**Hand-over after the visit to the rack integrator**

The customer fits out component factories with its own racks, chargers and fleet control. It wants to sell a low-profile transport robot with them: one that drives under a rack, lifts it, carries it and sets it down. It expects to take 400 a year.

**Racks (fixed).** Underside 330 mm above the floor, legs 900 mm apart inside. The rack bears on the robot by two cross bars, 960 mm apart. Its feet must clear the floor by at least 20 mm while it travels.

**Load.** 1,000 kg with the rack. The centre of mass may stand 100 mm ahead of or behind the middle, and 500 mm above the bearing surface. Lifting may take 15 s. Life is 200,000 lifts.

**Travel.** At least 1.2 m/s loaded on the flat, 5% ramps, and 10 mm door sills, sometimes from a standstill. Empty, it must turn on the spot within 1,400 mm. Length up to 1,250 mm. Own mass up to 350 kg, because of a mezzanine lift.

**Supply.** 48 V. A charge lasts an eight-hour shift, with a quarter of the time spent driving loaded. The wall charger presses on two flat poles, 18 mm apart, centred 100 mm above the floor.

**Finding its way.** Codes are stuck to the floor and under the middle of each rack. It must read both.

**Surroundings.** Indoor halls with dust and some spilt coolant. People walk in the same aisles, so ISO 3691-4 applies, and it must also stop on touch.

**Money.** Works cost of €9,500 at most.

**Our side.** We are a sheet-metal, welding and machining shop. We can't cast polyurethane, and we have no machine to bore a welded frame of this size in line.

# The design

## What the rack and the floor ask for

A lowered height of 310 mm leaves 20 mm under the rack. With a stroke of 60 the deck rises to 370 and the feet to 40. About 4 go in sag and 10 over a sill, which leaves 26 where 20 are asked; a deck 10 mm lower would leave only 16.

I allow 290 kg for the robot, so 1,290 kg or 12.7 kN stands on the floor.

- **Ramp:** slope 633 N, rolling at 2% 253 N, and 0.25 m/s² of acceleration 323 N. That is 1.21 kN, or 57 N m on each 190 mm drive wheel.
- **Sill:** with its wheels trailing 32 mm behind the swivel, a front caster carries 208 kg. Its 125 mm wheel meets a 10 mm edge at 33°, so it needs 2,040 × 0.646 = 1.32 kN, or 125 N m a drive wheel.
- **Bars:** with the load 100 mm off centre, one bar carries 9.81 × 580/960 = 5.9 kN. Braking at 1.2 m/s² down a ramp, harder than I allow under load, adds 1.69 × 500/960 = 0.9, so 6.8.

## Two choices that shape the robot

| Option | At the brief's limits | Result |
|---|---|---|
| Six wheels on a rigid frame | Front casters on a 10 mm sill lift the middle wheels 5 mm | No drive |
| Sprung drive wheels | The sill needs 2.6 kN of push, so about 4.4 kN of spring at a friction of 0.6; the empty robot weighs 3.1 kN | Springs lift it off its casters |
| **Linked rockers** | Drive wheels bear 41% of any load | Chosen |
| Scissor lift | 450 mm arms starting 80 mm high need 10.5/tan 10.2° = 58 kN | Too much force in this height |
| Four screws, four motors | Four brakes and drivers, kept in step by electronics | Lost on cost |
| **Four screws, one motor** | 2.6 kN a screw with a centred load | Chosen |

## Rockers instead of springs

The drive wheels stand at mid-length, so the robot turns about its middle. On each side a front rocker carries the drive wheel and a caster, and a rear rocker the other caster. The pivots are 225 mm from the middle and the swivels 380. A shackle, whose line meets the axle, links the two rockers. The drive wheels' share is 155/380 = 41%.

The front rockers turn ±2.5° between polyurethane buffers. That moves a drive wheel 380 × sin 2.5° = 16.6 mm against its casters, enough for the sill.

We can't bore the frame in line, so each pivot is a separate 30 mm stub axle, drawn against its wall by one M12.

## Torque at the wheel

Each wheel has a 750 W servo motor and a 20:1 hub reducer. They give 2.4 × 20 × 0.94 = 45 N m continuously and 135 at the peak. At 1.5 m/s the motor turns at 3,016 rpm. The reducer is rated 160 N m at its peak and 8 kN radially; the wheel carries 2.6 kN. The motor's 4 N m brake holds 80 N m at the wheel, against 30 on the ramp.

## Lifting a tonne and leaving the middle free

Four 25 × 5 ball screws stand on a 400 mm circle. A hollow 150-tooth gear joins their 50-tooth pinions, and the upward camera stands in its middle. The moving part adds about 76 kg, so the screws need 10.5 kN × 5 mm/(2π × 0.9) = 9.3 N m together. A 400 W motor with a 30:1 gearhead gives 1.27 × 30 × 0.75 = 29. At 90 rpm the deck rises 7.5 mm/s.

Ball screws run back under load, so a power-off brake on the motor holds 1.5 N m against about 0.19. Four guide posts take side loads and carry the end stops.

The bars press on the deck beyond its beams. If it tips about the ring's foremost screw, the beam ends take 6.8 × 305/175 = 11.9 kN together. Two long beams and two cross beams bring this to a ring on a 270 mm drum. The ring bends at about 88 MPa beside the weld. A weld of class 90 allows 194 MPa at 200,000 lifts. Each deck beam bends harder, at 5.95 × 151/6.4 = 140 MPa beside its cross beam's weld; the local peak there has yet to be worked out.

## People, dirt and the charger

A laser scanner at each end sees 196°. Braking at 1.2 m/s² takes the empty robot 0.94 m from full speed. Contact edges wrap both ends; where the scanners are muted, speed is held to 0.1 m/s, or to 0.08 with the deck up, as the robot then brakes more gently. Sheet guards keep caster spray from the electrics, and a clear dome on a gasket covers the upward camera. The charge poles stand in a window of the rear panel.

## Pieces and how we make them

| Pieces | Material | Process and what it asks |
|---|---|---|
| Floor plate, side walls; bulkheads, posts | S355; S235 | Laser-cut or sawn, welded; tabs and slots locate them |
| Rocker arms, bosses, caster seats | S235 | Cut, turned, welded; bosses bored afterwards |
| Carrier plate, ring, beams; drum | S355; S235 | Cut, welded; seats milled in one plane afterwards |
| Pivot pins, guide posts | C45 | Turned, hardened, ground |
| Pinions; central gear | 16MnCr5; 42CrMo4 | Hobbed; pinions hardened and ground |
| Lift base; housings, gear hub | S235 | Cut and milled; turned |
| Wheel core; tread | Cast iron; polyurethane | Cast and turned; tread cast on by a supplier, keyed by two grooves and twelve holes |
| Deck | 6061-T6 | Milled |
| Shell | ABS | Vacuum formed, 1° draft, openings routed |
| Towers, panels; covers, brackets | S355; DC01 | Laser, bent |
| Caster guards, electronics tray | 5052-H32 | Laser, bent |
| Bumper rails; end caps | 6063-T6; acetal | Bent section; milled |

The cost aim decides the shell. If an injection tool over a metre long costs €100,000, it adds €250 to each robot of the first year. A forming tool costs far less, and the shell carries no load.

Bought: motors, reducers, casters, ball screws, bearings, battery, drivers, scanners, cameras and safety controller.

## Leads past moving parts

The drivers' 48 V leads run along the left edge of the lift base, 24 V and signals along its right edge, and more signals over the floor plate. Thirty saddles hold the leads, and four grommets line the bulkhead openings. Motor leads flex where they leave the rockers; two floor hatches reach their plugs.

## Building and repairing

Weld and coat the frame, slide the rockers on from the sides, then fit casters, guards and floor electrics. The lift is built and timed on the bench and bolted in whole. Battery, end towers, tray, shell and deck follow. Once deck, shell, the front caster, its guard and the shell pillar beside it are off, a drive unit comes off sideways with the lift in place.

## Check against the brief

- **Entry under the rack:** met; 310 under 330, 781 between 900.
- **Feet clear:** met on the flat and over a sill; 40 mm, less an estimated 4 of sag, is 36, and a foot above the sill clears it by 36 − 10 = 26. The sag is a guess, to be tested. At the foot of a ramp it hangs on the rack's length: feet 650 mm from the middle keep 36 − 0.05 × (650 − 348) = 21, 1 mm to spare on a guessed sag, so it isn't shown; feet beyond 668 mm would miss and need a longer stroke. Question to the customer: is any rack longer than 1,300 mm?
- **Length, turning:** met; 1,120 mm of 1,250 and 1,214 of 1,400.
- **Own mass:** met as drawn, but adding up the pieces gives about 320 kg of 350, not the 290 allowed; loads rise 2%. Side edges, rim strip, hand lowering and any larger battery must fit in the rest.
- **Load off centre:** braking at 1.2 m/s² would shift its line by 0.1223 × 775 = 95 mm; with the 100 offset that is 195, inside the pivots' 225. Down a 5% ramp it would be 234, and only the robot's own weight would keep the whole inside. The safety controller can't tell a ramp from the flat, so with the deck up it always keeps the robot to 1.2 m/s and to braking at 0.8 m/s²: the line then stays at 100 + 0.1315 × 775 = 202 mm, and the robot stops in 0.9 m. To be tested.
- **Speed:** met; the 1.2 m/s asked under load takes 2,413 rpm of 3,000 and 12 N m of 45; 1.5 empty.
- **Ramp:** met for short climbs; 59 N m of the 135 peak. Steady, 43 of 45 rests on a guessed 2% of rolling drag, which must be measured. Question to the customer: how long are the ramps?
- **Sill from rest:** missed. At 320 kg, and with the other wheels' rolling drag, a centred load needs 128 + 8 = 136 N m of 135 and a friction of 0.53, one 100 mm forward 172 + 7 = 179 N m. It must be taken rolling, which is to be tested. More torque alone won't do, as the forward load needs a friction of 1.83/2.50 = 0.73. Question to the customer: may wedge strips be laid at the sills?
- **Lift time:** 8 s at full speed, plus a slow approach to the end; to be tested.
- **200,000 lifts:** to be tested, once the deck beams' welds are worked out.
- **Eight hours:** 48 V × 38.5 Ah gives 231 W on average. Electronics take about 100 and driving a quarter of the time about 120. Empty runs, lifts and ageing come on top, so it isn't shown: the whole shift's energy has to be worked out, and the battery probably enlarged.
- **Charger:** met; poles at 91 and 109 mm, so 18 apart about 100.
- **Stop on touch:** missed at the sides, which have no edge. The ends and corners have one, but it can stop the robot within its give only from 0.1 m/s, where braking takes 0.1²/2.4 = 4.2 mm, or with the deck up from 0.08 m/s, where it takes 0.08²/1.6 = 4 mm. Its chamber is 7 mm deep, which leaves edge, controller and drivers about 28 ms to respond; their times have to be added up, then tested. Both sides need contact edges too; their depth comes off the 59 mm to each rack leg, and how they pass the wheels, which come off sideways, and where their leads run has to be worked out. As the scanners can't see along the sides, the safety controller lets no part of them move faster than 0.1 m/s when the robot turns on the spot. Its corners are 607 mm from the middle, so a quarter turn takes 1.57 × 0.607/0.1 = 9.5 s.
- **Codes, dust, coolant, ISO 3691-4:** to be tested.
- **Cost:** not costed; prices and hours must be added up against the €9,500 before release. One lift motor, the formed shell and cut sheet serve it.

A trade-off I accept: the battery comes out only with deck and shell off. Still open is the lift's missing hand drive: if its motor or driver fails, the rack stays up, so a way to lower it by hand has to be worked out.

The deck's rim closes to 15 mm above the shell, where a finger needs 25: a pinch point for the risk assessment. It needs a pressure-sensitive strip that stops the lift and raises it again, since no hand drive can free a caught finger; room for it and its moving lead has to be worked out.

## Not yet safe to carry racks among people

The side edges and the rim strip aren't in the model that follows. Both hold up its release, and so does the sill from rest until the customer agrees to wedge strips.

design.py (build123d, millimetres) builds the pieces and their assembly, and ends with product, the parts list, where each made piece names the folder of its shop programs. Its other words: bodies: what moves as one, the first standing still; joins: how the copies of a body hold; joints: a tree, each at 0 in the pose drawn; stops: copies that meet at the end of a range; loops: pins that close a linkage; couples: gears, screws, belts and cables; rolls: how it runs on the floor; cables: drawn only; order: each copy with the way it comes from, and how far; show: about six seconds of the product at work; along: threaded on before the wire is fixed; carries: the load of its use; yearly: how many are made in a year; spec: the ratings, loads, sizes and flows of such a product; drives: what moves each axis; tools: tool points with their payload. Part 1 of 4:

FILE: design.py
"""Low-profile lifting transport robot for 1,000 kg: two driven wheels and four twin casters on linked rockers, and a four-screw lift. +x is forward."""

import functools
import math
import re

from build123d import *


# ---- Outside
WIDTH, HEIGHT, LENGTH, CLEARANCE = 781, 310, 1120, 27
DECK_X, DECK_Y, DECK_END_R, DECK_CORNER_R, DECK_T, DECK_OPENING = 553, 387, 950, 100, 15, 220
DECK_EDGE_R, DECK_UNDER_R, OPENING_EDGE_R = 5, 3, 2
DECK_Z = HEIGHT - DECK_T
DECK_SCREW_CIRCLE, DECK_DOWEL_X, DECK_DOWEL_Y = 350, 165, 100
SHELL_X, SHELL_Y, SHELL_END_R, SHELL_CORNER_R, SHELL_TOP = 551, 389, 950, 90, 280
SHELL_WALL, SHELL_DRAFT = 3.3, 1  # draft for the forming tool
SHOULDER_Z, SHOULDER_BEVEL, SHELL_EDGE_R, SHELL_ROOT_R = 215, 10, 7, 6.5
UPPER_X, UPPER_Y, UPPER_SWEEP, UPPER_CORNER_R = 519, 366, 12, 50  # the upper wall falls back from each scanner, and leaves it a field of 196 degrees
HUMP_Z, HUMP_R, HUMP_BLEND, ARCH_R = 80, 184, 20, 107
NOTCH_X, NOTCH_Y, NOTCH_Z, NOTCH_R = 445, 68, 204, 10
SLOT_Z, SLOT_L, SLOT_H = 143, 98, 18
WINDOW_GAP, WINDOW_R, SHELL_HOLE = 5, 7, 9  # round the carrier's beams, too narrow for a finger; the screws find their pillars
LIGHT_Z, LIGHT_L, LIGHT_H, LIGHT_ANGLE, LIGHT_BACK, LIGHT_SHIFT, LIGHT_PLAY = 93, 170, 16, 28, 562, 45, 0.1
LIGHT_GAP, LIGHT_SCREW_X, LED_BOARD = 4, 40, (130, 15)  # the boards stand on the frame, so that no lead ties the shell
LIGHT_BRACKET, LIGHT_FOOT_SCREWS = (24, 96, 13), [(6, 8), (-6, 8)]  # widths of stem and bar, and its foot
PANEL_X, PANEL_Y, PANEL_TOP, PANEL_CORNER_R, PANEL_T, PANEL_FLAT, PANEL_R, PANEL_GAP = 545, 135, 128, 16, 4, 34, 528, 1.6
CONTROL_Z, SOCKET_Y, KEY_Y, BUTTON_YS, PANEL_SCREW_Y, STOP_Y, STOP_WELL = 100, -108, -64, (-4, 44), 25, 95, 50
BUMPER_TOP, BUMPER_DEPTH, BUMPER_END_R, BUMPER_CORNER_R, BUMPER_FROM, CAP_L, CAP_GAP = 67, 21, 1000, 82, 390, 20, 1
SCANNER_X, SCANNER_Z, SCANNER_BODY, SCANNER_HEAD_X, SCANNER_HEAD = 507, 180, (56, 60, 51), 6, (42, 41)
WHEEL_D, WHEEL_W, TREAD_CROWN, TREAD_EDGE_R, CORE_D = 190, 55, 0.5, 3, 176
AXLE_Z = WHEEL_D / 2
TREAD_GROOVE, TREAD_GROOVE_AT, TREAD_STUD = (4, 3), 16, (5, 5, 12)  # the tread is keyed into two grooves and a ring of holes
WHEEL_SCREW_CIRCLE, WHEEL_SCREW_START, DISC_D, DISC_T, DISC_SCREW_CIRCLE = 130, 6, 118, 4.5, 84

# ---- Frame
FLOOR_T, FLOOR_SIDE_Y, FLOOR_SIDE_X, WHEEL_BAY_X, CAMERA_WINDOW = 8, 384.5, 386, 108, 70  # the floor plate's sides centre the shell's skirt
FLOOR_Z = CLEARANCE + FLOOR_T
FLOOR_PLAN = (LENGTH / 2 - BUMPER_DEPTH, WIDTH / 2 - BUMPER_DEPTH, BUMPER_END_R - BUMPER_DEPTH, BUMPER_CORNER_R - BUMPER_DEPTH)  # over the upstands
HATCH_X, HATCH_Y, HATCH_D = 145, 130, 110  # a hand reaches the plugs of motors and cameras from below
WALL_X, WALL_Y, WALL_T, WALL_TOP, MOTOR_WINDOW = 276, 272, 10, 150, (58, 41)
LINTEL, LINTEL_PLAY = (85, 11), 1  # half length and height; it closes the wall over the motor's window, in a recess of the lift base
BULKHEAD_FRONT, BULKHEAD_REAR = 255, -170  # their inner faces
TAB_L, TAB_PLAY, BULKHEAD_TAB_Y = 40, 0.2, 150  # walls, bulkheads and posts stand in slots of the floor plate
CABLE_SLOT_Y, CABLE_SLOT_Z, CABLE_SLOT = 145, 92, (134, 64)
POST_X, POST_Y, POST_SCREW_Y, POST_THREAD, POST_DOWEL_Y, POST_DOWEL_DEPTH = 30, 50, 257, 22, 235, 14
DOWEL_D, DOWEL_PRESS, DOWEL_SLIP = 8, 7.97, 8.2  # reamed in the piece that keeps the pin, drilled in the one that goes over it
PILLAR_D, PILLAR_X, PILLAR_Y, PILLAR_THREAD, PILLAR_FOOT_THREAD = 16, 295, 345, 12, 15
BEARER, BEARER_L, BEARER_PILLAR_X, BEARER_PILLAR_Y = (25, 2), 520, 218, 243  # an angle under each cross edge of the shell's window, on two pillars
UPSTAND = (5, 35)  # flat bar welded round each end of the floor plate; it backs the bumper over the height of its chamber
RAIL_TOP, RAIL_BACK, RAIL_DEPTH, RAIL_WALL, RAIL_SHELF, RAIL_LIP = 63, 2.5, 8, 2, 39, 5
RAIL_SCREW_Z, RAIL_SCREW_FROM, RAIL_SCREW_COUNT, EDGE_CHANNEL = 51, 45, 8, (2.7, 10)  # the first and last screws sit in the corners; the edge's foot clears their heads
CAP_FOOT, CAP_SCREW_Y = 18, 360

# ---- Suspension
# On each side one rocker carries the drive wheel and the front caster, and another the rear caster. A shackle whose line meets the axle
# sets the rear one on the front one, so the frame stands on four pivots, 450 apart, and the drive wheels bear 41% of any load.
PIVOT_X, PIVOT_D, ROCK = 225, 30, 2.5
ARM_Y, ARM_T, ARM_EYE_R, ARM_TAIL, ARM_KNEE, ARM_FOOT, ARM_TIP = 305, 20, 76, -142, 293, 53, 425
BOSS_D, BOSS_SEAT_D, BOSS_IN, BOSS_OUT = 56, 50, 8, 35  # it stands so far out of each face of the arm
BUSH_D, BUSH_L, BUSH_FLANGE, BUSH_PRESS, SIDE_PLAY = 38, 30, (46, 4), 0.05, 0.3
BOSS_L = BOSS_IN + ARM_T + BOSS_OUT
PIN_SPIGOT, PIN_COLLAR_D, PIN_THREAD, PIN_WASHER = (25, 9), 56, 28, (13, 35, 5)  # a stub axle, drawn against its wall by one M12; DIN 6340 washer
PIN_COLLAR_L = ARM_Y - BOSS_IN - BUSH_FLANGE[1] - WALL_Y - WALL_T
PIN_L = PIN_COLLAR_L + BOSS_L + 2 * BUSH_FLANGE[1] + SIDE_PLAY  # from the wall
KEEPER, KEEPER_SCREWS, KEEPER_THREAD = (46, 5), [(0, 8), (0, -8)], 13
SHACKLE_ANGLE, SHACKLE_RADII, SHACKLE_EYE_R, SHACKLE_PLATE = 130, (112, 182), 21, (28, 5)
REAR_ARM_TIES = [(-170, 170), (-290, 175), (-270, 72)]  # it is clamped through these to be bored
SHACKLE_BUSH, SHACKLE_SLEEVE, SHACKLE_HOLE = (16, 20), (12, 16, 22), 12.5
# The front rocker's tail, behind the axle, plays between two buffers and meets each with its whole face. A surplus of 3.8 kN on the wheel
# is 2.4 kN on the upper one, which gives 1.2 mm: the tyre then stays 1.8 from its arch, and the motor 2.9 from its wall.
BUFFER_D, BUFFER_H, BUFFER_X, STOP_BAR, STOP_BAR_Z = 30, 15, -126, (30, 20), 119
STOP_BAR_L = ARM_Y + (ARM_T + BUFFER_D) / 2 - WALL_Y
CASTER_X, CASTER_Y, CASTER_H, CASTER_TRAIL, CASTER_WINDOW = 380, 240, 155, 32, 208
CASTER_D, CASTER_W, CASTER_GAP, CASTER_PLATE, CASTER_HOLES = 125, 30, 12, (110, 135, 10), (80, 105)  # twin wheels; EN 12532 top plate
SEAT_L, SEAT_T, SEAT_IN, SEAT_OUT, SEAT_FORK, SEAT_RELIEF = 114, 12, 70, 97, 10, 10
GUARD_T, GUARD_H, GUARD_LEDGE, GUARD_FOOT, GUARD_SCREW_R = 1.2, 145, 2, (15, 60), 115  # a box over each caster keeps its spray from the electrics
GUARD_SKIRTS = [(180, 106), (225, 106), (270, 106), (315, 106), (0, 106), (LIGHT_ANGLE, 104), (90, 106)]  # bearing and distance from the swivel
GUARD_START_Y, GUARD_END_X, GUARD_SLOT, GUARD_FEET = 30, -60, (52, 30), {315: 0, 90: 30}  # the arm's slot: end and width; feet: skirt and their screw's place along it

# ---- Drive unit, along the axle from the rocker's outer face
REDUCER_SPIGOT, REDUCER_BACK, REDUCER_FLANGE, REDUCER_CIRCLE, REDUCER_RATIO = 100, -35, (138, 18), 122, 20
HUB_D, HUB_FACE, HUB_SPIGOT, CORE_BORE = 142, 47, 60, 150
WHEEL_FACE = WIDTH / 2 - DISC_T - ARM_Y - ARM_T
DRIVE_MOTOR = dict(flange=80, pilot=70, circle=90, screw=6, shaft=19, shaft_l=35, key=6, stator=110, brake=37, encoder=25, plugs=((90, 0), (130, 0), (160, 8), (160, -8)))  # IEC 80 servo flange
LIFT_MOTOR = dict(flange=60, pilot=50, circle=70, screw=5, shaft=14, shaft_l=30, key=5, stator=88, brake=35, encoder=22, plugs=((50, 0), (100, 0), (130, 0)))  # IEC 60 servo flange
MOTOR_FLANGE_T, PLUG_L = 10, 10

# ---- Lift
STROKE, LEAD, SCREW_X, SCREW_Y, SCREW_D, JOURNAL_D, SCREW_FOOT, SCREW_TOP = 60, 5, 120, 160, 25, 20, 108, 293  # the screws stand 5 above the raised nuts, and end 2 under the lowered deck
MODULE, GEAR_TEETH, PINION_TEETH, GEAR_W, BACKLASH, GEARHEAD_RATIO = 2, 150, 50, 16, 0.15, 30
CENTRES = MODULE * (GEAR_TEETH + PINION_TEETH) / 2
BASE_T, BASE_BORE = 12, 60
BASE_TOP = WALL_TOP + BASE_T
GEAR_Z = BASE_TOP + 3
THRUST_BEARING, THRUST_Z = (20, 47, 28), 126  # a pair of 7204, back to back
HOUSING_FLANGE, HOUSING_CIRCLE, HOUSING_FOOT, HOUSING_SPIGOT_L, HOUSING_MOUTH = (88, 12), 74, 120, 10, 40
CIRCLIP = (49.5, 1.75, 1.85)  # DIN 472 for a 47 bore: groove, ring and groove width
PINION_HUB_D, KEY, KEY_Z, SUPPORT_RING = 36, (6, 20), 158, (20.1, 28, 2)  # DIN 6885 key; a DIN 988 ring keeps the hub off the bearing's seal
PINION_WASHER, CENTRE_THREAD = (6.6, 30, 5), (6, 16)  # DIN 332 form D in the gearhead's 20 shaft
TIMING_R, TIMING_D = 38, 6  # a pin through pinion and lift base holds each screw's keyway forward while it is meshed
PINION_Z = THRUST_Z + THRUST_BEARING[2]
GEAR_BEARING = (100, 125, 13)  # 61820
GEAR_LIP_D, GEAR_HOLE_D, GEAR_HOLE_CIRCLE = 118, 55, 208
GEAR_HUB_SHOULDER, GEAR_HUB_BORE, GEAR_HUB_PILOT_L, GEAR_HUB_CIRCLE, CLAMP_T = 108, 50, 8, 84, 3
CLAMP_Z = GEAR_Z + GEAR_BEARING[2]
GEARHEAD, GEARHEAD_CIRCLE, GEARHEAD_AXIS_Z, GEARHEAD_MOTOR_Y = (80, 95), 90, 95, 70
NUT_Z, NUT_D, NUT_L, NUT_FLANGE, NUT_CIRCLE = 185, 40, 43, (62, 10), 51  # DIN 69051 nut, 25 x 5
NUT_TRIM = 15  # degrees each way in its slots, 0.2 in height: each nut is turned up to its seat before its screws are tightened
CARRIER_Z, CARRIER_T, CARRIER_BORE, SPOT_FACE = NUT_Z + NUT_FLANGE[1], 15, 120, 2  # the seats of nuts and posts are milled into one plane after welding
CARRIER_TOP = CARRIER_Z - SPOT_FACE + CARRIER_T
EYE_CIRCLE = 170  # four M10 hold the dome, or DIN 580 eye bolts to sling the robot through the deck's opening
DOME_D, DOME_R, DOME_H, DOME_WALL, DOME_DRAFT, DOME_BEND = 206, 58, 26, 2.5, 3, 6  # a clear cup over the camera shuts the well against grit, liquid and fingers
GASKET, GASKET_SQUEEZED, GASKET_HOLE, DOME_WASHER = (115, 210, 2), 1.6, 18, (10.5, 20, 2)  # EN 1514-1 form FF, DN 100 PN 6; ISO 7089
CARRIER_QUARTER = [(145, 60), (156, 110), (156, 186), (104, 254), (56, 254), (44, 206)]
DRUM_D, DRUM_WALL = 270, 12  # stock tube, welded to the ring inside and outside
RING_D, RING_FLATS, RING_BORE, RING_T, RING_NOTCH, RING_DOWEL_DEPTH = 414, 378, 222, 15, (92, 134), 12
DRUM_L = DECK_Z - RING_T - CARRIER_TOP
BEAM_X, BEAM_Y, BEAM_H, BEAM_T, BEAM_TAB = 350, 272, 80, 6, 30  # the beams bear the deck's ends, and close the shell's window over the whole stroke
CROSS_BEAM_T = 10  # the cross beams bring the deck beams' load to the ring
GUIDE_X, GUIDE_Y, GUIDE_D, GUIDE_COLLAR_D, GUIDE_SPIGOT, GUIDE_PLAY = 80, 232, 25, 32, (18, 12), 0.12
GUIDE_BUSH, GUIDE_FLANGE, GUIDE_SCREW_X, END_WASHER = (35, 30), (58, 8), 23, (30, 5)
FLOAT = 0.5  # nuts and posts find their places in the carrier, lowered, before their screws are tightened
GUIDE_BUSH_TOP = BASE_TOP + GUIDE_FLANGE[1]
GUIDE_FOOT = GUIDE_BUSH_TOP - GUIDE_BUSH[1] - STROKE
COVER_T, COVER_SPACER, COVER_GAP, COVER_RELIEF, GREASE_HOLE = 1.5, 25, 1, 3, 8
COVER_X, COVER_Y, COVER_FRONT, COVER_NOSE, COVER_CORNER = 178, 218, 256, 45, 33  # inside its skirt
COVER_SCREWS = [(x, s * y) for x, y in ((-165, 70), (190, 90)) for s in (1, -1)]
SWITCH_Y, SWITCH_ZS, SWITCH_BRACKET, SWITCH_SCREWS = -224, (200, 260), (50, 112, 40), [(18, -250), (-18, -250)]

# ---- Electrics
SHEET, THIN_SHEET, STRAP_T, BOARD_T, CLINCH_HOLE = 3, 1.5, 2, 1.6, 5.4
TOWER_X, TOWER_Y, TOWER_T, TOWER_FOOT, TOWER_SHELF, TOWER_SCREW_XS, TOWER_SCREW_Y = 515, 145, 4, 50, (37, 45), (477, 497), 130
SCANNER_SCREWS, SCANNER_PLUGS = [(496, 20), (496, -20)], [(465, 10), (465, -10)]
HOOD_BACK, HOOD_Y, HOOD_TOP, HOOD_STEP, HOOD_FRONT = 440, 70, 274, (493, 198), 537
SLOT_SCREW_Y, CHARGE_Y, CHARGE_BLOCK, CHARGE_SCREW_Z = 30, -85, (68, 36), 26
CAMERA_D, CAMERA_L, CAMERA_PITCH, CAMERA_BRACKET, CAMERA_BRACKET_SCREW = 64, 48, 24, (42, 58, 36, 70), 59
BATTERY_X, BATTERY, BATTERY_SCREW_Y, BATTERY_EAR, STRAP_X, STRAP_W = -320, (232, 256, 208), 147, 159, -285, 40
PAD_L, PAD_T, PAD_FREE = 230, 4, 6  # the strap squeezes its foam by a third
DRIVER_X, DRIVER_YS, DRIVER, DRIVER_SCREW_X = 385, (80, 0, -80), (130, 72, 33), 71
TRAY_X, TRAY, TRAY_SPACER, TRAY_SCREWS = 350, (164, 510, 16), 150, [(x, s * 126) for x in (290, 410) for s in (1, -1)]
TRAY_TOP = FLOOR_Z + TRAY_SPACER + SHEET
BOARD, BOARD_STANDOFF, BOARD_SCREWS = (124, 176), 10, [(x, y) for x in (-55, 55) for y in (-82, 0, 82)]
BOARD_PLUG_H, LED_PLUG_H, LED_PLUG_X, LED_PLUG_L = 7, 2.5, 56, 8
BOARD_ROWS = {-45: ("24 V", "rear right light", "battery", None, None, "sounder", "rear left light", "programming"),
              45: ("computer", "front right light", "main switch", "start", "drivers", "front left light", "safety")}
BOARD_PLUGS = {name: (x, 20 * k - 70) for x, names in BOARD_ROWS.items() for k, name in enumerate(names) if name}
COMPUTER_Y, COMPUTER, SAFETY_Y, SAFETY, CASE_EAR = -170, (100, 130, 50), 175, (100, 130, 35), 7
CONTACTOR_AT, CONVERTER_AT, BRAKE_RELAY_AT, IMU_AT, EARTH_STRAP_AT = (-228, 190), (-226, -183), (290, -62), (-110, 0), (-110, -55)
SERVICE_Y, SERVICE_Z, SERVICE_FLANGE, SERVICE_SCREW, WING = 108, 166, (66, 60, 3), (27, 25), (74, 200)  # disconnector and fuses sit in wings of the rear tower
DISCONNECTOR, DISCONNECTOR_SHAFT, DISCONNECTOR_KNOB, DISCONNECTOR_WELL, KNOB_PRESS = (48, 25), (6, 7), (44, 5, 11), 54, 0.05  # barrel; square shaft; knob, its disc and grip; its hole in the shell
FUSES, FUSE_HATCH, FUSE_COLLAR, FUSE_CORNER_R, SERVICE_PLAY, HATCH_GAP = (50, 40, 20), (52, 44, 15), 4, 8, 0.3, 2
SADDLE, TRUNK_SADDLE, SADDLE_W, SADDLE_WALL, SADDLE_EAR = (20, 20), (44, 32), 10, 2, 9  # their openings; the screw stands so far from it
# Where the saddles' screws stand, on the left side: x, y, and the bearing from the screw to the loop
FLOOR_RUN, BASE_RUN = [(-70, 71, 90), (70, 71, 90)], [(-172, 239, 90), (-36, 239, 90), (130, 239, 90), (211, 170, 0)]
TRAY_RUN, TRAY_MIDDLE, HOOD_RUN = [(-20, 66, 90), (65, 97, 0)], (20, 0, 0), [(-35, 55, 180)]
GUARD_RUN, GUARD_LIGHT_RUN, SWITCH_SADDLE = [(35, -94, 90), (-35, -94, 90)], (84, -30, 90), (-19, 230)
EARTH_STRAP, EARTH_SLOT = (24, 2, 18), (20, 30)  # width, thickness and screw to bend; its slot in the floor plate
CONTACTOR, CONVERTER, BRAKE_RELAY, IMU = (56, 56, 63), (74, 74, 33), (36, 80, 33), (40, 40, 23)

CLEAR = {3: 3.4, 4: 4.5, 5: 5.5, 6: 6.6, 8: 9, 10: 11, 12: 13.5}
PITCH = {3: 0.5, 4: 0.7, 5: 0.8, 6: 1, 8: 1.25, 10: 1.5, 12: 1.75}
CORE = {3: 2.5, 4: 3.3, 5: 4.2, 6: 5, 8: 6.8, 10: 8.5, 12: 10.2}
ON = (Align.CENTER, Align.CENTER, Align.MIN)
UNDER = (Align.CENTER, Align.CENTER, Align.MAX)
SIDES = (1, -1)  # left, right


# ---- Patterns and sketches


def corners(x, y):
    return [(x, y), (-x, y), (-x, -y), (x, -y)]


def circle_of(d, count, start=0.0, at=(0, 0)):
    return [(at[0] + d / 2 * math.cos(a), at[1] + d / 2 * math.sin(a)) for a in (math.radians(start + 360 * k / count) for k in range(count))]


def ears(case, along_x, at=(0, 0)):
    """The two screw holes beside a case."""
    return [(at[0] + s * (case[0] / 2 + CASE_EAR) * along_x, at[1] + s * (case[1] / 2 + CASE_EAR) * (not along_x)) for s in SIDES]


def facing(at, way, x=None):
    """A place whose z axis points that way."""
    return Location(Plane(at, x or ((1, 0, 0) if abs(way[0]) < 0.5 else (0, 1, 0)), way))


def up(points, z):
    return [Pos(x, y, z) for x, y in points]


def down(points, z):
    return [facing((x, y, z), (0, 0, -1)) for x, y in points]


def both_sides(run):
    return [(x, s * y, s * bearing) for s in SIDES for x, y, bearing in run]


def saddles(run, z, hanging=False):
    """Saddles that stand on a level face, or hang under it."""
    return [Pos(x, y, z) * Rot(0, 0, bearing - 90) * Rot(0, 180 * hanging, 0) for x, y, bearing in run]


def in_plan(places):
    return [tuple(at.position)[:2] if isinstance(at, Location) else at[:2] for at in places]


SCREWS = corners(SCREW_X, SCREW_Y)
GUIDES = corners(GUIDE_X, GUIDE_Y)
CASTERS = [(CASTER_X, CASTER_Y), (CASTER_X, -CASTER_Y), (-CASTER_X, CASTER_Y), (-CASTER_X, -CASTER_Y)]
CASTER_SCREWS = corners(CASTER_HOLES[0] / 2, CASTER_HOLES[1] / 2)
BUFFERS = [(BUFFER_X, s * (ARM_Y + ARM_T / 2)) for s in SIDES]
POSTS = [(e * (BULKHEAD_REAR + POST_X / 2), s) for e in (-1, 1) for s in SIDES]
POST_MIDDLE, POST_H = WALL_Y - POST_Y / 2, WALL_TOP - CLEARANCE
BULKHEAD_XS = (BULKHEAD_FRONT, BULKHEAD_REAR - WALL_T)
HATCHES = [(HATCH_X, s * HATCH_Y) for s in SIDES]
SHACKLE_PINS = [(r * math.cos(math.radians(SHACKLE_ANGLE)), AXLE_Z + r * math.sin(math.radians(SHACKLE_ANGLE))) for r in SHACKLE_RADII]  # in the front rocker, and in the rear one
BASE_SCREWS = [(x, s * POST_SCREW_Y) for x, s in POSTS]
BASE_DOWELS = [(x, s * POST_DOWEL_Y) for x, s in POSTS[::3]]
HOUSING_SCREWS = [p for at in SCREWS for p in circle_of(HOUSING_CIRCLE, 4, 45, at)]
NUT_SCREWS = [p for at in SCREWS for p in circle_of(NUT_CIRCLE, 4, 45, at)]
TIMING_HOLES, EYE_THREADS = [(x + TIMING_R, y) for x, y in SCREWS], circle_of(EYE_CIRCLE, 4, 45)
GUIDE_SCREWS = [(x + s * GUIDE_SCREW_X, y) for x, y in GUIDES for s in SIDES]
GEARHEAD_SCREWS = circle_of(GEARHEAD_CIRCLE, 4, 45, (CENTRES, 0))
GEAR_HUB_SCREWS = circle_of(GEAR_HUB_CIRCLE, 4)
CAMERA_SCREWS = corners(CAMERA_PITCH / 2, CAMERA_PITCH / 2)
DECK_SCREWS, DECK_DOWELS = circle_of(DECK_SCREW_CIRCLE, 8), corners(DECK_DOWEL_X, DECK_DOWEL_Y)
REDUCER_SCREWS, WHEEL_SCREWS, DISC_SCREWS = circle_of(REDUCER_CIRCLE, 8, 22.5), circle_of(WHEEL_SCREW_CIRCLE, 12, -WHEEL_SCREW_START), circle_of(DISC_SCREW_CIRCLE, 4)
PILLARS, CAP_SCREWS = corners(PILLAR_X, PILLAR_Y), corners(BUMPER_FROM + CAP_L / 2, CAP_SCREW_Y)
TOWER_SCREWS = [(e * x, s * TOWER_SCREW_Y) for e in SIDES for x in TOWER_SCREW_XS for s in SIDES]
BATTERY_SCREWS = [(STRAP_X, s * BATTERY_SCREW_Y) for s in SIDES]
DRIVER_SCREWS = [(DRIVER_X + s * DRIVER_SCREW_X, y) for y in DRIVER_YS for s in SIDES]
BRACKET_SCREWS = [(s * CAMERA_BRACKET_SCREW, 0) for s in SIDES]
CASE_SCREWS = [*ears(CONTACTOR, False, CONTACTOR_AT), *ears(CONVERTER, False, CONVERTER_AT), *ears(BRAKE_RELAY, False, BRAKE_RELAY_AT), *ears(IMU, True, IMU_AT)]
TRAY_CASE_SCREWS = [*ears(COMPUTER, True, (0, COMPUTER_Y)), *ears(SAFETY, True, (0, SAFETY_Y))]
FLOOR_SADDLES, BASE_SADDLES, HOOD_SADDLES, TRAY_SADDLES = both_sides(FLOOR_RUN), both_sides(BASE_RUN), both_sides(HOOD_RUN), [*both_sides(TRAY_RUN), TRAY_MIDDLE]
FRONT_PILLARS, REAR_PILLARS = ([(e * BEARER_PILLAR_X, s * BEARER_PILLAR_Y) for s in SIDES] for e in SIDES)
SHELL_SCREWS = [*PILLARS, *FRONT_PILLARS, *REAR_PILLARS]
BASE_THREADS = [*HOUSING_SCREWS, *GUIDE_SCREWS, *GEAR_HUB_SCREWS, *COVER_SCREWS, *SWITCH_SCREWS]
ENDS = [Rot(0, 0, 0), Rot(0, 0, 180)]  # front, rear
LIGHT = Rot(0, 0, LIGHT_ANGLE - 90) * Pos(-LIGHT_SHIFT, LIGHT_BACK, 0)  # x along the light, y outward
LIGHTS = [end * Pos(0, 0, LIGHT_Z) * Rot(turn, 0, 0) * LIGHT for end in ENDS for turn in (0, 180)]
LIGHT_BRACKETS = [end * Rot(0, 0, s * LIGHT_ANGLE - 90) * Pos(-s * LIGHT_SHIFT, LIGHT_BACK - LIGHT_GAP - BOARD_T, FLOOR_Z) for end in ENDS for s in SIDES]
LIGHT_FEET = in_plan(at * Pos(x, y) for at in LIGHT_BRACKETS for x, y in LIGHT_FOOT_SCREWS)
GUARD_TOP = FLOOR_Z + GUARD_H + GUARD_T
GUARDS = {s: [end * Pos(CASTER_X, s * CASTER_Y, GUARD_TOP - GUARD_T) for end in ENDS] for s in SIDES}  # left and right, facing out of each end
GUARD_SCREWS = in_plan(Rot(0, 0, bearing) * Pos(GUARD_SCREW_R, along) for bearing, along in GUARD_FEET.items())
GUARD_THREADS = in_plan(at * Pos(x, s * y) for s in SIDES for at in GUARDS[s] for x, y in GUARD_SCREWS)
FLOOR_THREADS = {4: [*DRIVER_SCREWS, *CASE_SCREWS, *in_plan(FLOOR_SADDLES), *LIGHT_FEET, *GUARD_THREADS], 5: [*CAP_SCREWS, *BRACKET_SCREWS, EARTH_STRAP_AT], 6: [*BUFFERS, *TOWER_SCREWS, *BATTERY_SCREWS, *TRAY_SCREWS]}


def on_panel(y, out=0.0):
    """A place on a panel at the controls' height, square to its bowed face; out is measured from its back."""
    if abs(y) <= PANEL_FLAT:
        return Pos(y, CONTROL_Z, out)
    angle = math.degrees(math.asin((y - math.copysign(PANEL_FLAT, y)) / PANEL_R))
    return Pos(math.copysign(PANEL_FLAT, y), CONTROL_Z, -PANEL_R) * Rot(0, angle, 0) * Pos(0, 0, PANEL_R + out)


def plan(half_x, half_y, end_r, corner_r):
    """Straight sides, bowed ends and round corners."""
    x = half_x - end_r + math.sqrt(end_r**2 - half_y**2)
    with BuildSketch() as s:
        with BuildLine():
            ThreePointArc((x, -half_y), (half_x, 0), (x, half_y))
            Line((x, half_y), (-x, half_y))
            ThreePointArc((-x, half_y), (-half_x, 0), (-x, -half_y))
            Line((-x, -half_y), (x, -half_y))
        make_face()
        fillet(s.vertices(), corner_r)
    return s.sketch


def outline(points, plane=Plane.XY):
    """A closed outline through (x, y) or (x, y, corner radius)."""
    turning = sum(a[0] * b[1] - b[0] * a[1] for a, b in zip(points, [*points[1:], points[0]]))
    with BuildSketch() as s:
        Polygon(*[p[:2] for p in points[:: 1 if turning > 0 else -1]], align=None)
        for r in sorted({p[2] for p in points if len(p) > 2}):
            fillet([v for v in s.vertices() if any(p[2:] == (r,) and math.dist(p[:2], (v.X, v.Y)) < 1e-6 for p in points)], r)
    return plane * s.sketch


def section(points):
    """Half the section of a round piece, in (radius, z)."""
    return outline(points, Plane.XZ)


def steps(*rings):
    """The outside of a stepped round piece, from (diameter, from z, to z)."""
    return [(d / 2, z) for d, *ends in rings for z in ends]


def strip(points, t, r, plane):
    """The section of a sheet with square bends; the points lie on one face, and the sheet to the left of it."""
    ways = [(Vector(b) - Vector(a)).normalized() for a, b in zip(points, points[1:])]
    near, far = [], []
    for p, a, b in zip(points, [None, *ways], [*ways, None]):
        across = sum((Vector(-w.Y, w.X) for w in (a, b) if w is not None), Vector()) * t
        radii = ((), ()) if a is None or b is None else ((r + t,), (r,)) if a.cross(b).Z > 0 else ((r,), (r + t,))
        near.append((*p, *radii[0]))
        far.append((p[0] + across.X, p[1] + across.Y, *radii[1]))
    return outline(near + far[::-1], plane)


def teeth(count):
    """An involute wheel of 20 degrees, with a tooth on +x."""
    pitch_r, pressure = MODULE * count / 2, math.radians(20)
    root, tip, involute = pitch_r - 1.25 * MODULE, pitch_r + MODULE, lambda a: math.tan(a) - a
    half = lambda r: (math.pi * MODULE / 2 - BACKLASH) / (2 * pitch_r) + involute(pressure) - involute(math.acos(pitch_r * math.cos(pressure) / r))
    at = lambda r, a: Vector(r * math.cos(a), r * math.sin(a))
    edges = []
    for a in (2 * math.pi * k / count for k in range(count)):
        rise, fall = ([at(r, a + s * half(r)) for r in (root, pitch_r, tip)] for s in (-1, 1))
        edges += [Edge.make_three_point_arc(*rise), Edge.make_line(rise[2], fall[2]), Edge.make_three_point_arc(*fall[::-1]), Edge.make_line(fall[0], at(root, a + 2 * math.pi / count - half(root)))]
    return Face(Wire(edges))


# ---- Features, added to the sketch or part that is being built


def circles(points, d):
    with Locations(*points):
        Circle(d / 2, mode=Mode.SUBTRACT)


def holes(places, d, depth=None):
    """Holes along -z of each place; without a depth, right through."""
    with Locations(*places):
        if depth:
            Cylinder(d / 2, depth, align=UNDER, mode=Mode.SUBTRACT)
        else:
            Hole(d / 2)


def tapped(places, size, depth):
    """Blind threads, with the tap drill three pitches deeper."""
    holes(places, size, depth)
    holes(places, CORE[size], depth + 3 * PITCH[size])


def countersinks(places, size):
    with Locations(*places):
        CounterSinkHole(CLEAR[size] / 2, 1.12 * size, counter_sink_angle=90)


def plugs(places, d=12):
    """Keyed plugs in their sockets, along +z of each place."""
    with Locations(*places):
        Cylinder(d / 2, PLUG_L, align=ON)


# ---- Skin


def creases(part, least, most):
    """The shell's edges above its skirt at which faces meet between these angles."""
    beside = {}
    for face in part.faces():
        for edge in face.edges():
            beside.setdefault(edge, []).append(face)
    return [e for e, f in beside.items() if len(f) == 2 and (at := e @ 0.5).Z > ARCH_R and least < f[0].normal_at(at).get_angle(f[1].normal_at(at)) < most]


def shell_plan(z, inset=0.0):
    less = (z - CLEARANCE) * math.tan(math.radians(SHELL_DRAFT)) + inset
    return plan(SHELL_X - less, SHELL_Y - less, SHELL_END_R - less, SHELL_CORNER_R - less)


@functools.cache
def skin(inset=0.0, bottom=CLEARANCE):
    """The body as one solid, that far inside its outer face."""
    crease, sweep_back = SHOULDER_Z - SHOULDER_BEVEL, math.radians(UPPER_SWEEP)
    nose, y = UPPER_X - inset / math.cos(sweep_back), UPPER_Y - inset
    x, r = nose - y * math.tan(sweep_back), UPPER_CORNER_R - inset
    with BuildPart() as p:
        extrude(Plane.XY.offset(bottom) * shell_plan(bottom, inset), amount=SHELL_TOP - bottom, taper=SHELL_DRAFT)
        with BuildSketch(Plane.XZ) as side:  # the shoulder rises over each wheel
            with Locations((0, HUMP_Z)):
                Circle(HUMP_R - inset)
            with Locations((0, SHOULDER_Z - inset)):
                Rectangle(2 * LENGTH, 2 * HEIGHT, align=(Align.CENTER, Align.MAX))
            fillet([v for v in side.vertices() if abs(v.X) < HUMP_R and v.Y > 0], HUMP_BLEND + inset)
        extrude(amount=WIDTH, both=True, mode=Mode.INTERSECT)
        chamfer(creases(p.part, 70, 110), SHOULDER_BEVEL - inset * (2 - math.sqrt(2)))
        extrude(outline([(nose, 0, r), (x, y, r), (-x, y, r), (-nose, 0, r), (-x, -y, r), (x, -y, r)], Plane.XY.offset(crease)), amount=SHELL_TOP - inset - crease, taper=SHELL_DRAFT)
        fillet(p.edges().group_by(Axis.Z)[-1], SHELL_EDGE_R - inset)
        fillet(creases(p.part, 30, 60), SHELL_EDGE_R - inset)
        fillet(creases(p.part, 70, 110), SHELL_ROOT_R + 0.85 * inset)  # the sheet stays thicker where it meets the tool first
    return p.part


def panel_outline():
    return outline([(PANEL_Y, 0), (PANEL_Y, PANEL_TOP, PANEL_CORNER_R), (-PANEL_Y, PANEL_TOP, PANEL_CORNER_R), (-PANEL_Y, 0)])


def light_outline(play=0.0):
    return SlotOverall(LIGHT_L + 2 * play, LIGHT_H + 2 * play)


BEARER_X, BEARER_TOP = RING_FLATS / 2 + CROSS_BEAM_T + WINDOW_GAP, SHELL_TOP - SHELL_WALL
BEARER_HOLES = [(BEARER_PILLAR_X - BEARER_X, 0, s * BEARER_PILLAR_Y) for s in SIDES]


def lift_window():
    x, tip, y, outside = BEARER_X, BEAM_X + WINDOW_GAP, BEAM_Y - WINDOW_GAP, BEAM_Y + BEAM_T + WINDOW_GAP
    quarter = [(x, y), (tip, y), (tip, outside)]
    half = [*quarter, *((-x, y) for x, y in quarter[::-1])]
    return outline([(s * x, s * y, WINDOW_R) for s in SIDES for x, y in half])


DISCONNECTOR_AT, FUSES_AT = (SERVICE_Y, SERVICE_Z), (-SERVICE_Y, SERVICE_Z)


def service_openings():  # in the rear, for the disconnector's knob and the fuses' hatch
    with BuildSketch() as s:
        with Locations(DISCONNECTOR_AT):
            Circle(DISCONNECTOR_WELL / 2)
        with Locations(FUSES_AT):
            RectangleRounded(FUSE_HATCH[0] + 2 * HATCH_GAP, FUSE_HATCH[1] + 2 * HATCH_GAP, FUSE_CORNER_R + HATCH_GAP)
    return s.sketch


def make_shell():
    light_slot, window, openings, cut_from = Plane.XZ * light_outline(LIGHT_PLAY), lift_window(), service_openings(), BUMPER_FROM - CAP_GAP
    with BuildPart() as p:
        add(skin())
        add(skin(SHELL_WALL, 0), mode=Mode.SUBTRACT)
        with BuildPart(mode=Mode.SUBTRACT):
            with BuildSketch(Plane.XZ):  # wheel arches
                SlotCenterToCenter(2 * AXLE_Z, 2 * ARCH_R, rotation=90)
            extrude(amount=WIDTH, both=True)
            with BuildSketch(Plane.XY.offset(SHELL_TOP + 1)):  # window for the lift, and screw holes
                add(window)
                with Locations(*SHELL_SCREWS):
                    Circle(SHELL_HOLE / 2)
            extrude(amount=-2 * SHELL_WALL)
            for end in ENDS:  # the rear repeats the front
                extrude(end * outline([(NOTCH_X, NOTCH_Y, NOTCH_R), (NOTCH_X, -NOTCH_Y, NOTCH_R), (LENGTH, -NOTCH_Y), (LENGTH, NOTCH_Y)], Plane.XY.offset(NOTCH_Z)), amount=HEIGHT)
                extrude(end * outline([(cut_from, WIDTH), (cut_from, -WIDTH), (LENGTH, -WIDTH), (LENGTH, WIDTH)]), amount=BUMPER_TOP + 1)
                with BuildSketch(Plane(end * Plane.YZ.offset(UPPER_X).location)):
                    add(panel_outline())
                    with Locations((0, SLOT_Z)):
                        SlotOverall(SLOT_L, SLOT_H)
                extrude(amount=SHELL_X - UPPER_X + 1)
            extrude(Plane(ENDS[1] * Plane.YZ.offset(UPPER_X).location) * openings, amount=SHELL_X - UPPER_X + 1)
            for light in LIGHTS:
                extrude(light * light_slot, amount=-SHELL_CORNER_R)
    return p.part


def make_shell_bearer():
    """The leg along x is bonded under the shell; the one along y hangs beside the cross beam."""
    leg, t = BEARER
    with BuildPart() as p:
        extrude(outline([(0, 0), (leg, 0), (leg, t), (t, t), (t, leg), (0, leg)]), amount=BEARER_L / 2, both=True)
        holes([facing(at, (0, -1, 0)) for at in BEARER_HOLES], SHELL_HOLE, t)
    return p.part


def make_deck():
    with BuildPart() as p:
        with BuildSketch():
            add(plan(DECK_X, DECK_Y, DECK_END_R, DECK_CORNER_R))
            Circle(DECK_OPENING / 2, mode=Mode.SUBTRACT)
            circles(DECK_DOWELS, DOWEL_SLIP)
        extrude(amount=DECK_T)
        under, top = p.faces().sort_by(Axis.Z)[0], p.faces().sort_by(Axis.Z)[-1]
        fillet(top.outer_wire().edges(), DECK_EDGE_R)
        fillet(under.outer_wire().edges(), DECK_UNDER_R)
        fillet(max(top.inner_wires(), key=lambda w: w.length).edges(), OPENING_EDGE_R)
        countersinks(up(DECK_SCREWS, DECK_T), 8)
    return p.part


def light_plan():
    """A light guide seen from above: the body's corner in front, and a flat back."""
    body = LIGHT.inverse() * shell_plan(LIGHT_Z, -0.5)
    with BuildSketch() as s:
        Rectangle(LIGHT_L, LIGHT_L, align=(Align.CENTER, Align.MIN))
        add(body, mode=Mode.INTERSECT)
    return s.sketch


def make_light_guide():
    rounded_ends = Plane.XZ * light_outline()
    with BuildPart() as p:
        extrude(light_plan(), amount=LIGHT_H / 2, both=True)
        extrude(rounded_ends, amount=LIGHT_L, both=True, mode=Mode.INTERSECT)
    return p.part


def make_led_board():
    with BuildPart() as p:
        with BuildSketch():
            RectangleRounded(*LED_BOARD, 1)
            circles([(s * LIGHT_SCREW_X, 0) for s in SIDES], 3.2)
        extrude(amount=BOARD_T)
    return p.part


LIGHT_THREADS = [facing((s * LIGHT_SCREW_X, 0, LIGHT_Z - FLOOR_Z), (0, 1, 0)) for s in SIDES]


def make_light_bracket():
    """The face that bears the board is at y = 0, and the foot points outward, to +y."""
    (stem, bar, foot), t, height = LIGHT_BRACKET, STRAP_T, LIGHT_Z - FLOOR_Z + LED_BOARD[1] / 2
    half = [(stem / 2, 0), (stem / 2, height - LED_BOARD[1], 3), (bar / 2, height - LED_BOARD[1], 3), (bar / 2, height, 3)]
    with BuildPart() as p:
        extrude(strip([(-t, height), (-t, 0), (foot, 0)], t, t, Plane.YZ), amount=bar / 2, both=True)
        extrude(outline([*half, *((-x, *rest) for x, *rest in half[::-1])], Plane.XZ), amount=2 * foot, both=True, mode=Mode.INTERSECT)
        fillet(p.edges().filter_by(Axis.Z).group_by(Axis.Y)[-1], 4)
        holes(up(LIGHT_FOOT_SCREWS, t), CLEAR[4], t)
        holes(LIGHT_THREADS, 3, t)
    return p.part


PANEL_END = PANEL_FLAT + (PANEL_Y - PANEL_GAP - PANEL_FLAT) * PANEL_R / (PANEL_R + PANEL_T)  # on its back


def panel_blank():
    """A panel that follows the body's bowed end, with its ends square to the sheet: x across, y up, z outward."""
    foot, top, r = BUMPER_TOP + 1, PANEL_TOP - PANEL_GAP, PANEL_CORNER_R - PANEL_GAP
    ends = [on_panel(s * PANEL_END) * Pos(0, -CONTROL_Z) * outline([(0, 0), (0, top, r), (-2 * s * r, top), (-2 * s * r, HEIGHT), (s * r, HEIGHT), (s * r, 0)]) for s in SIDES]
    with BuildPart() as p:
        with BuildSketch(Plane.XZ.offset(-foot)):
            with Locations((0, -PANEL_R)):
                for bow, mode in ((PANEL_R + PANEL_T, Mode.ADD), (PANEL_R, Mode.SUBTRACT)):
                    SlotCenterToCenter(2 * PANEL_FLAT, 2 * bow, mode=mode)
            Rectangle(2 * PANEL_Y, PANEL_Y, mode=Mode.INTERSECT)
        extrude(amount=foot - top)
        for end in ends:
            extrude(end, amount=3 * PANEL_T, both=True, mode=Mode.SUBTRACT)
    return p.part


PANEL_HOLES = [(PANEL_SCREW_Y, CLEAR[4]), (-PANEL_SCREW_Y, CLEAR[4]), (STOP_Y, STOP_WELL)]
BUTTON_HOLES = [(y, 16.2) for y in BUTTON_YS]
CONTROL_HOLES = [(SOCKET_Y, 22.3), (KEY_Y, 22.3), *BUTTON_HOLES]  # IEC 60947-5-1 cut-outs
WELL_DROP = 3  # the stop button's well sits midway up the panel


def panel_hole(y, d):
    return Pos(0, -WELL_DROP * (d == STOP_WELL)) * on_panel(y, 2 * PANEL_T)


def make_control_panel():
    with BuildPart() as p:
        add(panel_blank())
        for y, d in PANEL_HOLES + CONTROL_HOLES:
            holes([panel_hole(y, d)], d, 4 * PANEL_T)
    return p.part


def charge_window():
    return RectangleRounded(CHARGE_BLOCK[0] + 2, CHARGE_BLOCK[1] + 2, 3)


def make_rear_panel():
    window = on_panel(CHARGE_Y) * charge_window()
    with BuildPart() as p:
        add(panel_blank())
        for y, d in PANEL_HOLES + BUTTON_HOLES:
            holes([panel_hole(y, d)], d, 4 * PANEL_T)
        extrude(window, amount=3 * PANEL_T, both=True, mode=Mode.SUBTRACT)
    return p.part


@functools.cache
def bumper_path():
    """Along the upstand's outer face, from one end cap round to the other."""
    start, y = BUMPER_FROM + CAP_L, FLOOR_PLAN[1]
    arcs = [e for e in plan(*FLOOR_PLAN).edges().filter_by(GeomType.CIRCLE) if e.center().X > 0]
    corner = min(v.X for e in arcs for v in e.vertices())
    return Wire([Edge.make_line((start, -y), (corner, -y)), *sorted(arcs, key=lambda e: e.center().Y), Edge.make_line((corner, y), (start, y))])


def on_rim(along, z):
    """A place square to the upstand's outer face, that far along it."""
    at, way = bumper_path() @ (along / bumper_path().length), bumper_path() % (along / bumper_path().length)
    return facing((at.X, at.Y, z), (way.Y, -way.X, 0), (0, 0, 1))


RAIL_SCREWS = [on_rim(RAIL_SCREW_FROM + k * (bumper_path().length - 2 * RAIL_SCREW_FROM) / (RAIL_SCREW_COUNT - 1), RAIL_SCREW_Z) for k in range(RAIL_SCREW_COUNT)]
BUMPER_START = Plane((BUMPER_FROM + CAP_L, -FLOOR_PLAN[1], 0), (0, -1, 0), (-1, 0, 0))  # x outward, y up
LIP = RAIL_DEPTH - RAIL_WALL
RAIL_SLOT = [(RAIL_DEPTH, RAIL_SHELF + RAIL_LIP), (LIP, RAIL_SHELF + RAIL_LIP), (LIP, RAIL_SHELF + RAIL_WALL), (RAIL_BACK, RAIL_SHELF + RAIL_WALL),
             (RAIL_BACK, RAIL_TOP - RAIL_WALL), (LIP, RAIL_TOP - RAIL_WALL), (LIP, RAIL_TOP - RAIL_LIP), (RAIL_DEPTH, RAIL_TOP - RAIL_LIP)]
RAIL_SECTION = [(0, CLEARANCE), (RAIL_BACK, CLEARANCE), (RAIL_BACK, RAIL_SHELF), (RAIL_DEPTH, RAIL_SHELF), *RAIL_SLOT, (RAIL_DEPTH, RAIL_TOP), (0, RAIL_TOP)]


def make_bumper_upstand():
    t, top = UPSTAND[0], CLEARANCE + UPSTAND[1]
    profile, path = outline([(-t, CLEARANCE), (0, CLEARANCE), (0, top), (-t, top)], BUMPER_START), bumper_path()
    with BuildPart() as p:
        sweep(profile, path)
        holes([at * Pos(0, 0, 1) for at in RAIL_SCREWS], 4, t + 2)
    return p.part


def make_bumper_rail():
    profile, path = outline(RAIL_SECTION, BUMPER_START), bumper_path()
    with BuildPart() as p:
        sweep(profile, path)
        holes([at * Pos(0, 0, RAIL_BACK + 1) for at in RAIL_SCREWS], CLEAR[4], RAIL_BACK + 2)
    return p.part


def make_contact_edge():
    foot = CLEARANCE + 1
    rubber = outline([(LIP, foot), (LIP, RAIL_SHELF), (RAIL_DEPTH, RAIL_SHELF), *RAIL_SLOT, (RAIL_DEPTH, RAIL_TOP), (0, RAIL_TOP), (0, BUMPER_TOP), (BUMPER_DEPTH, BUMPER_TOP, 5), (BUMPER_DEPTH, foot, 10)])
    chamber = outline([(RAIL_DEPTH + 3, RAIL_SHELF), (BUMPER_DEPTH - 3, RAIL_SHELF), (BUMPER_DEPTH - 3, RAIL_TOP - 3), (RAIL_DEPTH + 3, RAIL_TOP - 3)])
    channel = Pos(RAIL_BACK, RAIL_SCREW_Z) * Rectangle(2 * EDGE_CHANNEL[0], EDGE_CHANNEL[1])
    profile, path = BUMPER_START * (rubber - chamber - channel), bumper_path()
    with BuildPart() as p:
        sweep(profile, path)
    return p.part


CAP = (CAP_L - 0.4, WIDTH / 2 - FLOOR_PLAN[1] + CAP_FOOT, BUMPER_TOP + 0.5 - CLEARANCE)
CAP_HOLE_Y = CAP_SCREW_Y - WIDTH / 2 + CAP[1] / 2


def make_end_cap():
    with BuildPart() as p:
        Box(*CAP, align=ON)
        with Locations((0, CAP_FOOT + 0.2 - CAP[1] / 2)):  # the step that sits on the floor plate
            Box(2 * CAP_L, CAP[1], FLOOR_T, align=(Align.CENTER, Align.MAX, Align.MIN), mode=Mode.SUBTRACT)
        holes([(0, CAP_HOLE_Y)], CLEAR[5])
    return p.part

# ---- Frame; it is welded upside down on ground parallels, so that walls, bulkheads and posts meet the lift base in one plane


def make_floor_plate():
    with BuildPart() as p:
        with BuildSketch():
            add(plan(*(size - UPSTAND[0] for size in FLOOR_PLAN)))
            Rectangle(2 * (BUMPER_FROM + CAP_L - TAB_PLAY), 2 * FLOOR_PLAN[1])  # the upstands end against these steps
            Rectangle(2 * FLOOR_SIDE_X, 2 * FLOOR_SIDE_Y)
            with Locations(*[(0, s * (WALL_Y + WHEEL_D / 2)) for s in SIDES]):
                Rectangle(2 * WHEEL_BAY_X, WHEEL_D, mode=Mode.SUBTRACT)
            with Locations(*corners(PIVOT_X, WALL_Y + WALL_T / 2)):
                Rectangle(TAB_L + TAB_PLAY, WALL_T + TAB_PLAY, mode=Mode.SUBTRACT)
            with Locations(*[(x + WALL_T / 2, s * BULKHEAD_TAB_Y) for x in BULKHEAD_XS for s in SIDES]):
                Rectangle(WALL_T + TAB_PLAY, TAB_L + TAB_PLAY, mode=Mode.SUBTRACT)
            with Locations(*[(x, s * POST_MIDDLE) for x, s in POSTS]):
                Rectangle(POST_X + TAB_PLAY, POST_Y + TAB_PLAY, mode=Mode.SUBTRACT)
            circles(CASTERS, CASTER_WINDOW)
            circles(HATCHES, HATCH_D)
            circles([(0, 0)], CAMERA_WINDOW)
            with Locations((EARTH_STRAP_AT[0] - EARTH_STRAP[2] - EARTH_STRAP[1], EARTH_STRAP_AT[1])):
                RectangleRounded(*EARTH_SLOT, 3, mode=Mode.SUBTRACT)
            for size, points in FLOOR_THREADS.items():
                circles(points, size)
        extrude(amount=FLOOR_T)
        countersinks(down(PILLARS + REAR_PILLARS, 0), 8)
    return p.part


def tabs(places, length):
    """Tabs under a plate that stands on the floor plate."""
    with Locations(*[(x, FLOOR_Z) for x in places]):
        Rectangle(length, FLOOR_T, align=(Align.CENTER, Align.MAX))


def make_side_wall():
    (window, sill), lintel, top = MOTOR_WINDOW, LINTEL[0], WALL_TOP + LINTEL[1]
    with BuildPart() as p:
        with BuildSketch():
            add(outline([(-WALL_X, FLOOR_Z), (WALL_X, FLOOR_Z), (WALL_X, WALL_TOP, 5), (lintel, WALL_TOP), (lintel, top, 5), (-lintel, top, 5), (-lintel, WALL_TOP), (-WALL_X, WALL_TOP, 40)]))
            with Locations((0, sill)):
                RectangleRounded(2 * window, WALL_TOP - sill, 10, align=(Align.CENTER, Align.MIN), mode=Mode.SUBTRACT)
            tabs([0], 2 * WHEEL_BAY_X - TAB_PLAY)
            tabs([PIVOT_X, -PIVOT_X], TAB_L)
            circles([(e * PIVOT_X, AXLE_Z) for e in SIDES], PIN_SPIGOT[0])
            with Locations((BUFFER_X, STOP_BAR_Z + STOP_BAR[1] / 2)):
                Rectangle(STOP_BAR[0] + TAB_PLAY, STOP_BAR[1] + TAB_PLAY, mode=Mode.SUBTRACT)
        extrude(amount=WALL_T)
    return p.part


STOP_BAR_THREAD = (0, STOP_BAR[1] / 2, STOP_BAR_L - BUFFER_D / 2)


def make_stop_bar():
    """It stands out of a slot in the side wall, and carries the upper buffer."""
    with BuildPart() as p:
        Box(*STOP_BAR, STOP_BAR_L, align=ON)
        holes([facing(STOP_BAR_THREAD, (0, 1, 0))], 6, STOP_BAR[1])
    return p.part


def make_bulkhead():
    with BuildPart() as p:
        with BuildSketch():
            with Locations((0, FLOOR_Z)):
                Rectangle(2 * WALL_Y, WALL_TOP - FLOOR_Z, align=(Align.CENTER, Align.MIN))
            tabs([s * BULKHEAD_TAB_Y for s in SIDES], TAB_L)
            with Locations(*[(s * CABLE_SLOT_Y, CABLE_SLOT_Z) for s in SIDES]):
                SlotOverall(*CABLE_SLOT, mode=Mode.SUBTRACT)
        extrude(amount=WALL_T)
    return p.part


def make_hatch_plug():
    r, lip = HATCH_D / 2, 1.5
    with BuildPart() as p:
        revolve(section([(0, -lip), *steps((HATCH_D + 10, -lip, 0), (HATCH_D, 0, FLOOR_T)), (r + lip, FLOOR_T), (r - 1, FLOOR_T + 3), (r - 3, FLOOR_T + 3), (r - 3, lip), (0, lip)]))
    return p.part


def make_grommet():
    with BuildPart() as p:
        for more, half, mode in ((4, WALL_T / 2 + 1.5, Mode.ADD), (4, WALL_T / 2, Mode.SUBTRACT), (0, WALL_T / 2, Mode.ADD), (-4, WALL_T, Mode.SUBTRACT)):
            with BuildSketch():
                SlotOverall(CABLE_SLOT[0] + more, CABLE_SLOT[1] + more)
            extrude(amount=half, both=True, mode=mode)
    return p.part


def make_corner_post():
    with BuildPart() as p:
        Box(POST_X, POST_Y, POST_H, align=ON)
        tapped([(0, POST_SCREW_Y - POST_MIDDLE, POST_H)], 10, POST_THREAD)
        holes([(0, POST_DOWEL_Y - POST_MIDDLE, POST_H)], DOWEL_PRESS, POST_DOWEL_DEPTH)
    return p.part


PILLAR_H, FRONT_PILLAR_H, REAR_PILLAR_H = BEARER_TOP - FLOOR_Z, BEARER_TOP - BEARER[1] - BASE_TOP, BEARER_TOP - BEARER[1] - FLOOR_Z


def pillar(height):
    with BuildPart() as p:
        Cylinder(PILLAR_D / 2, height, align=ON)
        tapped([(0, 0, height)], 5, PILLAR_THREAD)
        tapped(down([(0, 0)], 0), 8, PILLAR_FOOT_THREAD)
    return p.part


def make_shell_pillar():
    return pillar(PILLAR_H)


def make_front_pillar():
    return pillar(FRONT_PILLAR_H)


def make_rear_pillar():
    return pillar(REAR_PILLAR_H)


# ---- Rockers


def tail_face(x, buffer_z, angle):
    """The point of the arm's tail at x that lies on a buffer's face when the rocker has turned by that angle."""
    return x, AXLE_Z + (buffer_z - AXLE_Z + (x - PIVOT_X) * math.sin(math.radians(angle))) / math.cos(math.radians(angle))


SEAT_TOP_Z, SEAT_HEEL = CASTER_H + SEAT_T, CASTER_X - SEAT_L / 2


def caster_leg(e):
    """The end of an arm from under its pivot, round the caster's swing and over the seat, to above its pivot; e is 1 at the front and -1 at the rear."""
    foot, seat = ARM_FOOT, SEAT_TOP_Z
    leg = [(PIVOT_X - 35, foot, 20), (ARM_KNEE, foot, 10), (ARM_KNEE, 100, 30), (SEAT_HEEL, CASTER_H - 15, 10), (SEAT_HEEL, seat), (ARM_TIP, seat, 3), (ARM_TIP, seat + 18, 8), (ARM_KNEE + 5, seat + 42, 40), (PIVOT_X + 12, 140, 30)]
    return [(e * x, *rest) for x, *rest in leg]


def arm_holes(e, pin):
    circles([(e * PIVOT_X, AXLE_Z)], BOSS_SEAT_D)
    circles([(e * SEAT_HEEL, SEAT_TOP_Z)], SEAT_RELIEF)
    circles([pin], SHACKLE_BUSH[1])


def make_rocker_arm():
    (x, z), r, eye = SHACKLE_PINS[0], SHACKLE_EYE_R, AXLE_Z + ARM_EYE_R
    lower, upper = (FLOOR_Z + BUFFER_H, -ROCK), (STOP_BAR_Z - BUFFER_H, ROCK)
    with BuildPart() as p:
        with BuildSketch():
            add(outline([(*tail_face(ARM_TAIL, *lower), 3), (*tail_face(-85, *lower), 10), (-50, CLEARANCE, 20), (50, CLEARANCE, 20), (100, 65, 20), (165, 65, 20), *caster_leg(1),
                         (120, 135, 100), (35, eye, 60), (-20, eye, 30), (x + 12, z + r, 20), (x - r, z + r, 20), (*tail_face(x - r, *upper), 12), (*tail_face(ARM_TAIL, *upper), 3)]))
            circles([(0, AXLE_Z)], REDUCER_SPIGOT)
            circles([(x, AXLE_Z + y) for x, y in REDUCER_SCREWS], CLEAR[8])
            arm_holes(1, SHACKLE_PINS[0])
        extrude(amount=ARM_T)
    return p.part


def make_rear_arm():
    (x, z), r = SHACKLE_PINS[1], SHACKLE_EYE_R
    with BuildPart() as p:
        with BuildSketch():
            add(outline([*caster_leg(-1), (x - 14, z + r, 20), (x + r, z + r, 20), (x + r, z - 10, 20), (42 - PIVOT_X, 110, 40)]))
            circles(REAR_ARM_TIES, CLEAR[8])
            arm_holes(-1, SHACKLE_PINS[1])
        extrude(amount=ARM_T)
    return p.part


# The boss's origin is on the shoulder that meets the arm's outer face
BOSS_R, BOSS_SEAT_R, BOSS_BACK = BOSS_D / 2, BOSS_SEAT_D / 2 - 0.05, -ARM_T - BOSS_IN
BOSS_OUTSIDE = [(BOSS_SEAT_R - 1, BOSS_BACK), (BOSS_SEAT_R, BOSS_BACK + 1), (BOSS_SEAT_R, 0), (BOSS_R, 0), (BOSS_R, BOSS_OUT - 1), (BOSS_R - 1, BOSS_OUT)]


def make_rocker_boss():
    bore = BUSH_D / 2
    with BuildPart() as p:
        revolve(section([*BOSS_OUTSIDE, (bore + 1, BOSS_OUT), (bore, BOSS_OUT - 1), (bore, BOSS_BACK + 1), (bore + 1, BOSS_BACK)]))
    return p.part


def make_caster_seat():
    """Its fork takes the arm's leg."""
    half = SEAT_L / 2
    with BuildPart() as p:
        with BuildSketch():
            add(outline([(-half, -SEAT_IN, 8), (half, -SEAT_IN, 8), (half, SEAT_OUT, 8), (-half - SEAT_FORK, SEAT_OUT, 5), (-half - SEAT_FORK, ARM_Y - CASTER_Y - 12, 5), (-half, ARM_Y - CASTER_Y - 30, 8)]))
            with Locations((-half, ARM_Y + ARM_T / 2 - CASTER_Y)):
                Rectangle(SEAT_L, ARM_T + 2 * TAB_PLAY, align=(Align.MAX, Align.CENTER), mode=Mode.SUBTRACT)
            circles(CASTER_SCREWS, 10)
        extrude(amount=SEAT_T)
    return p.part
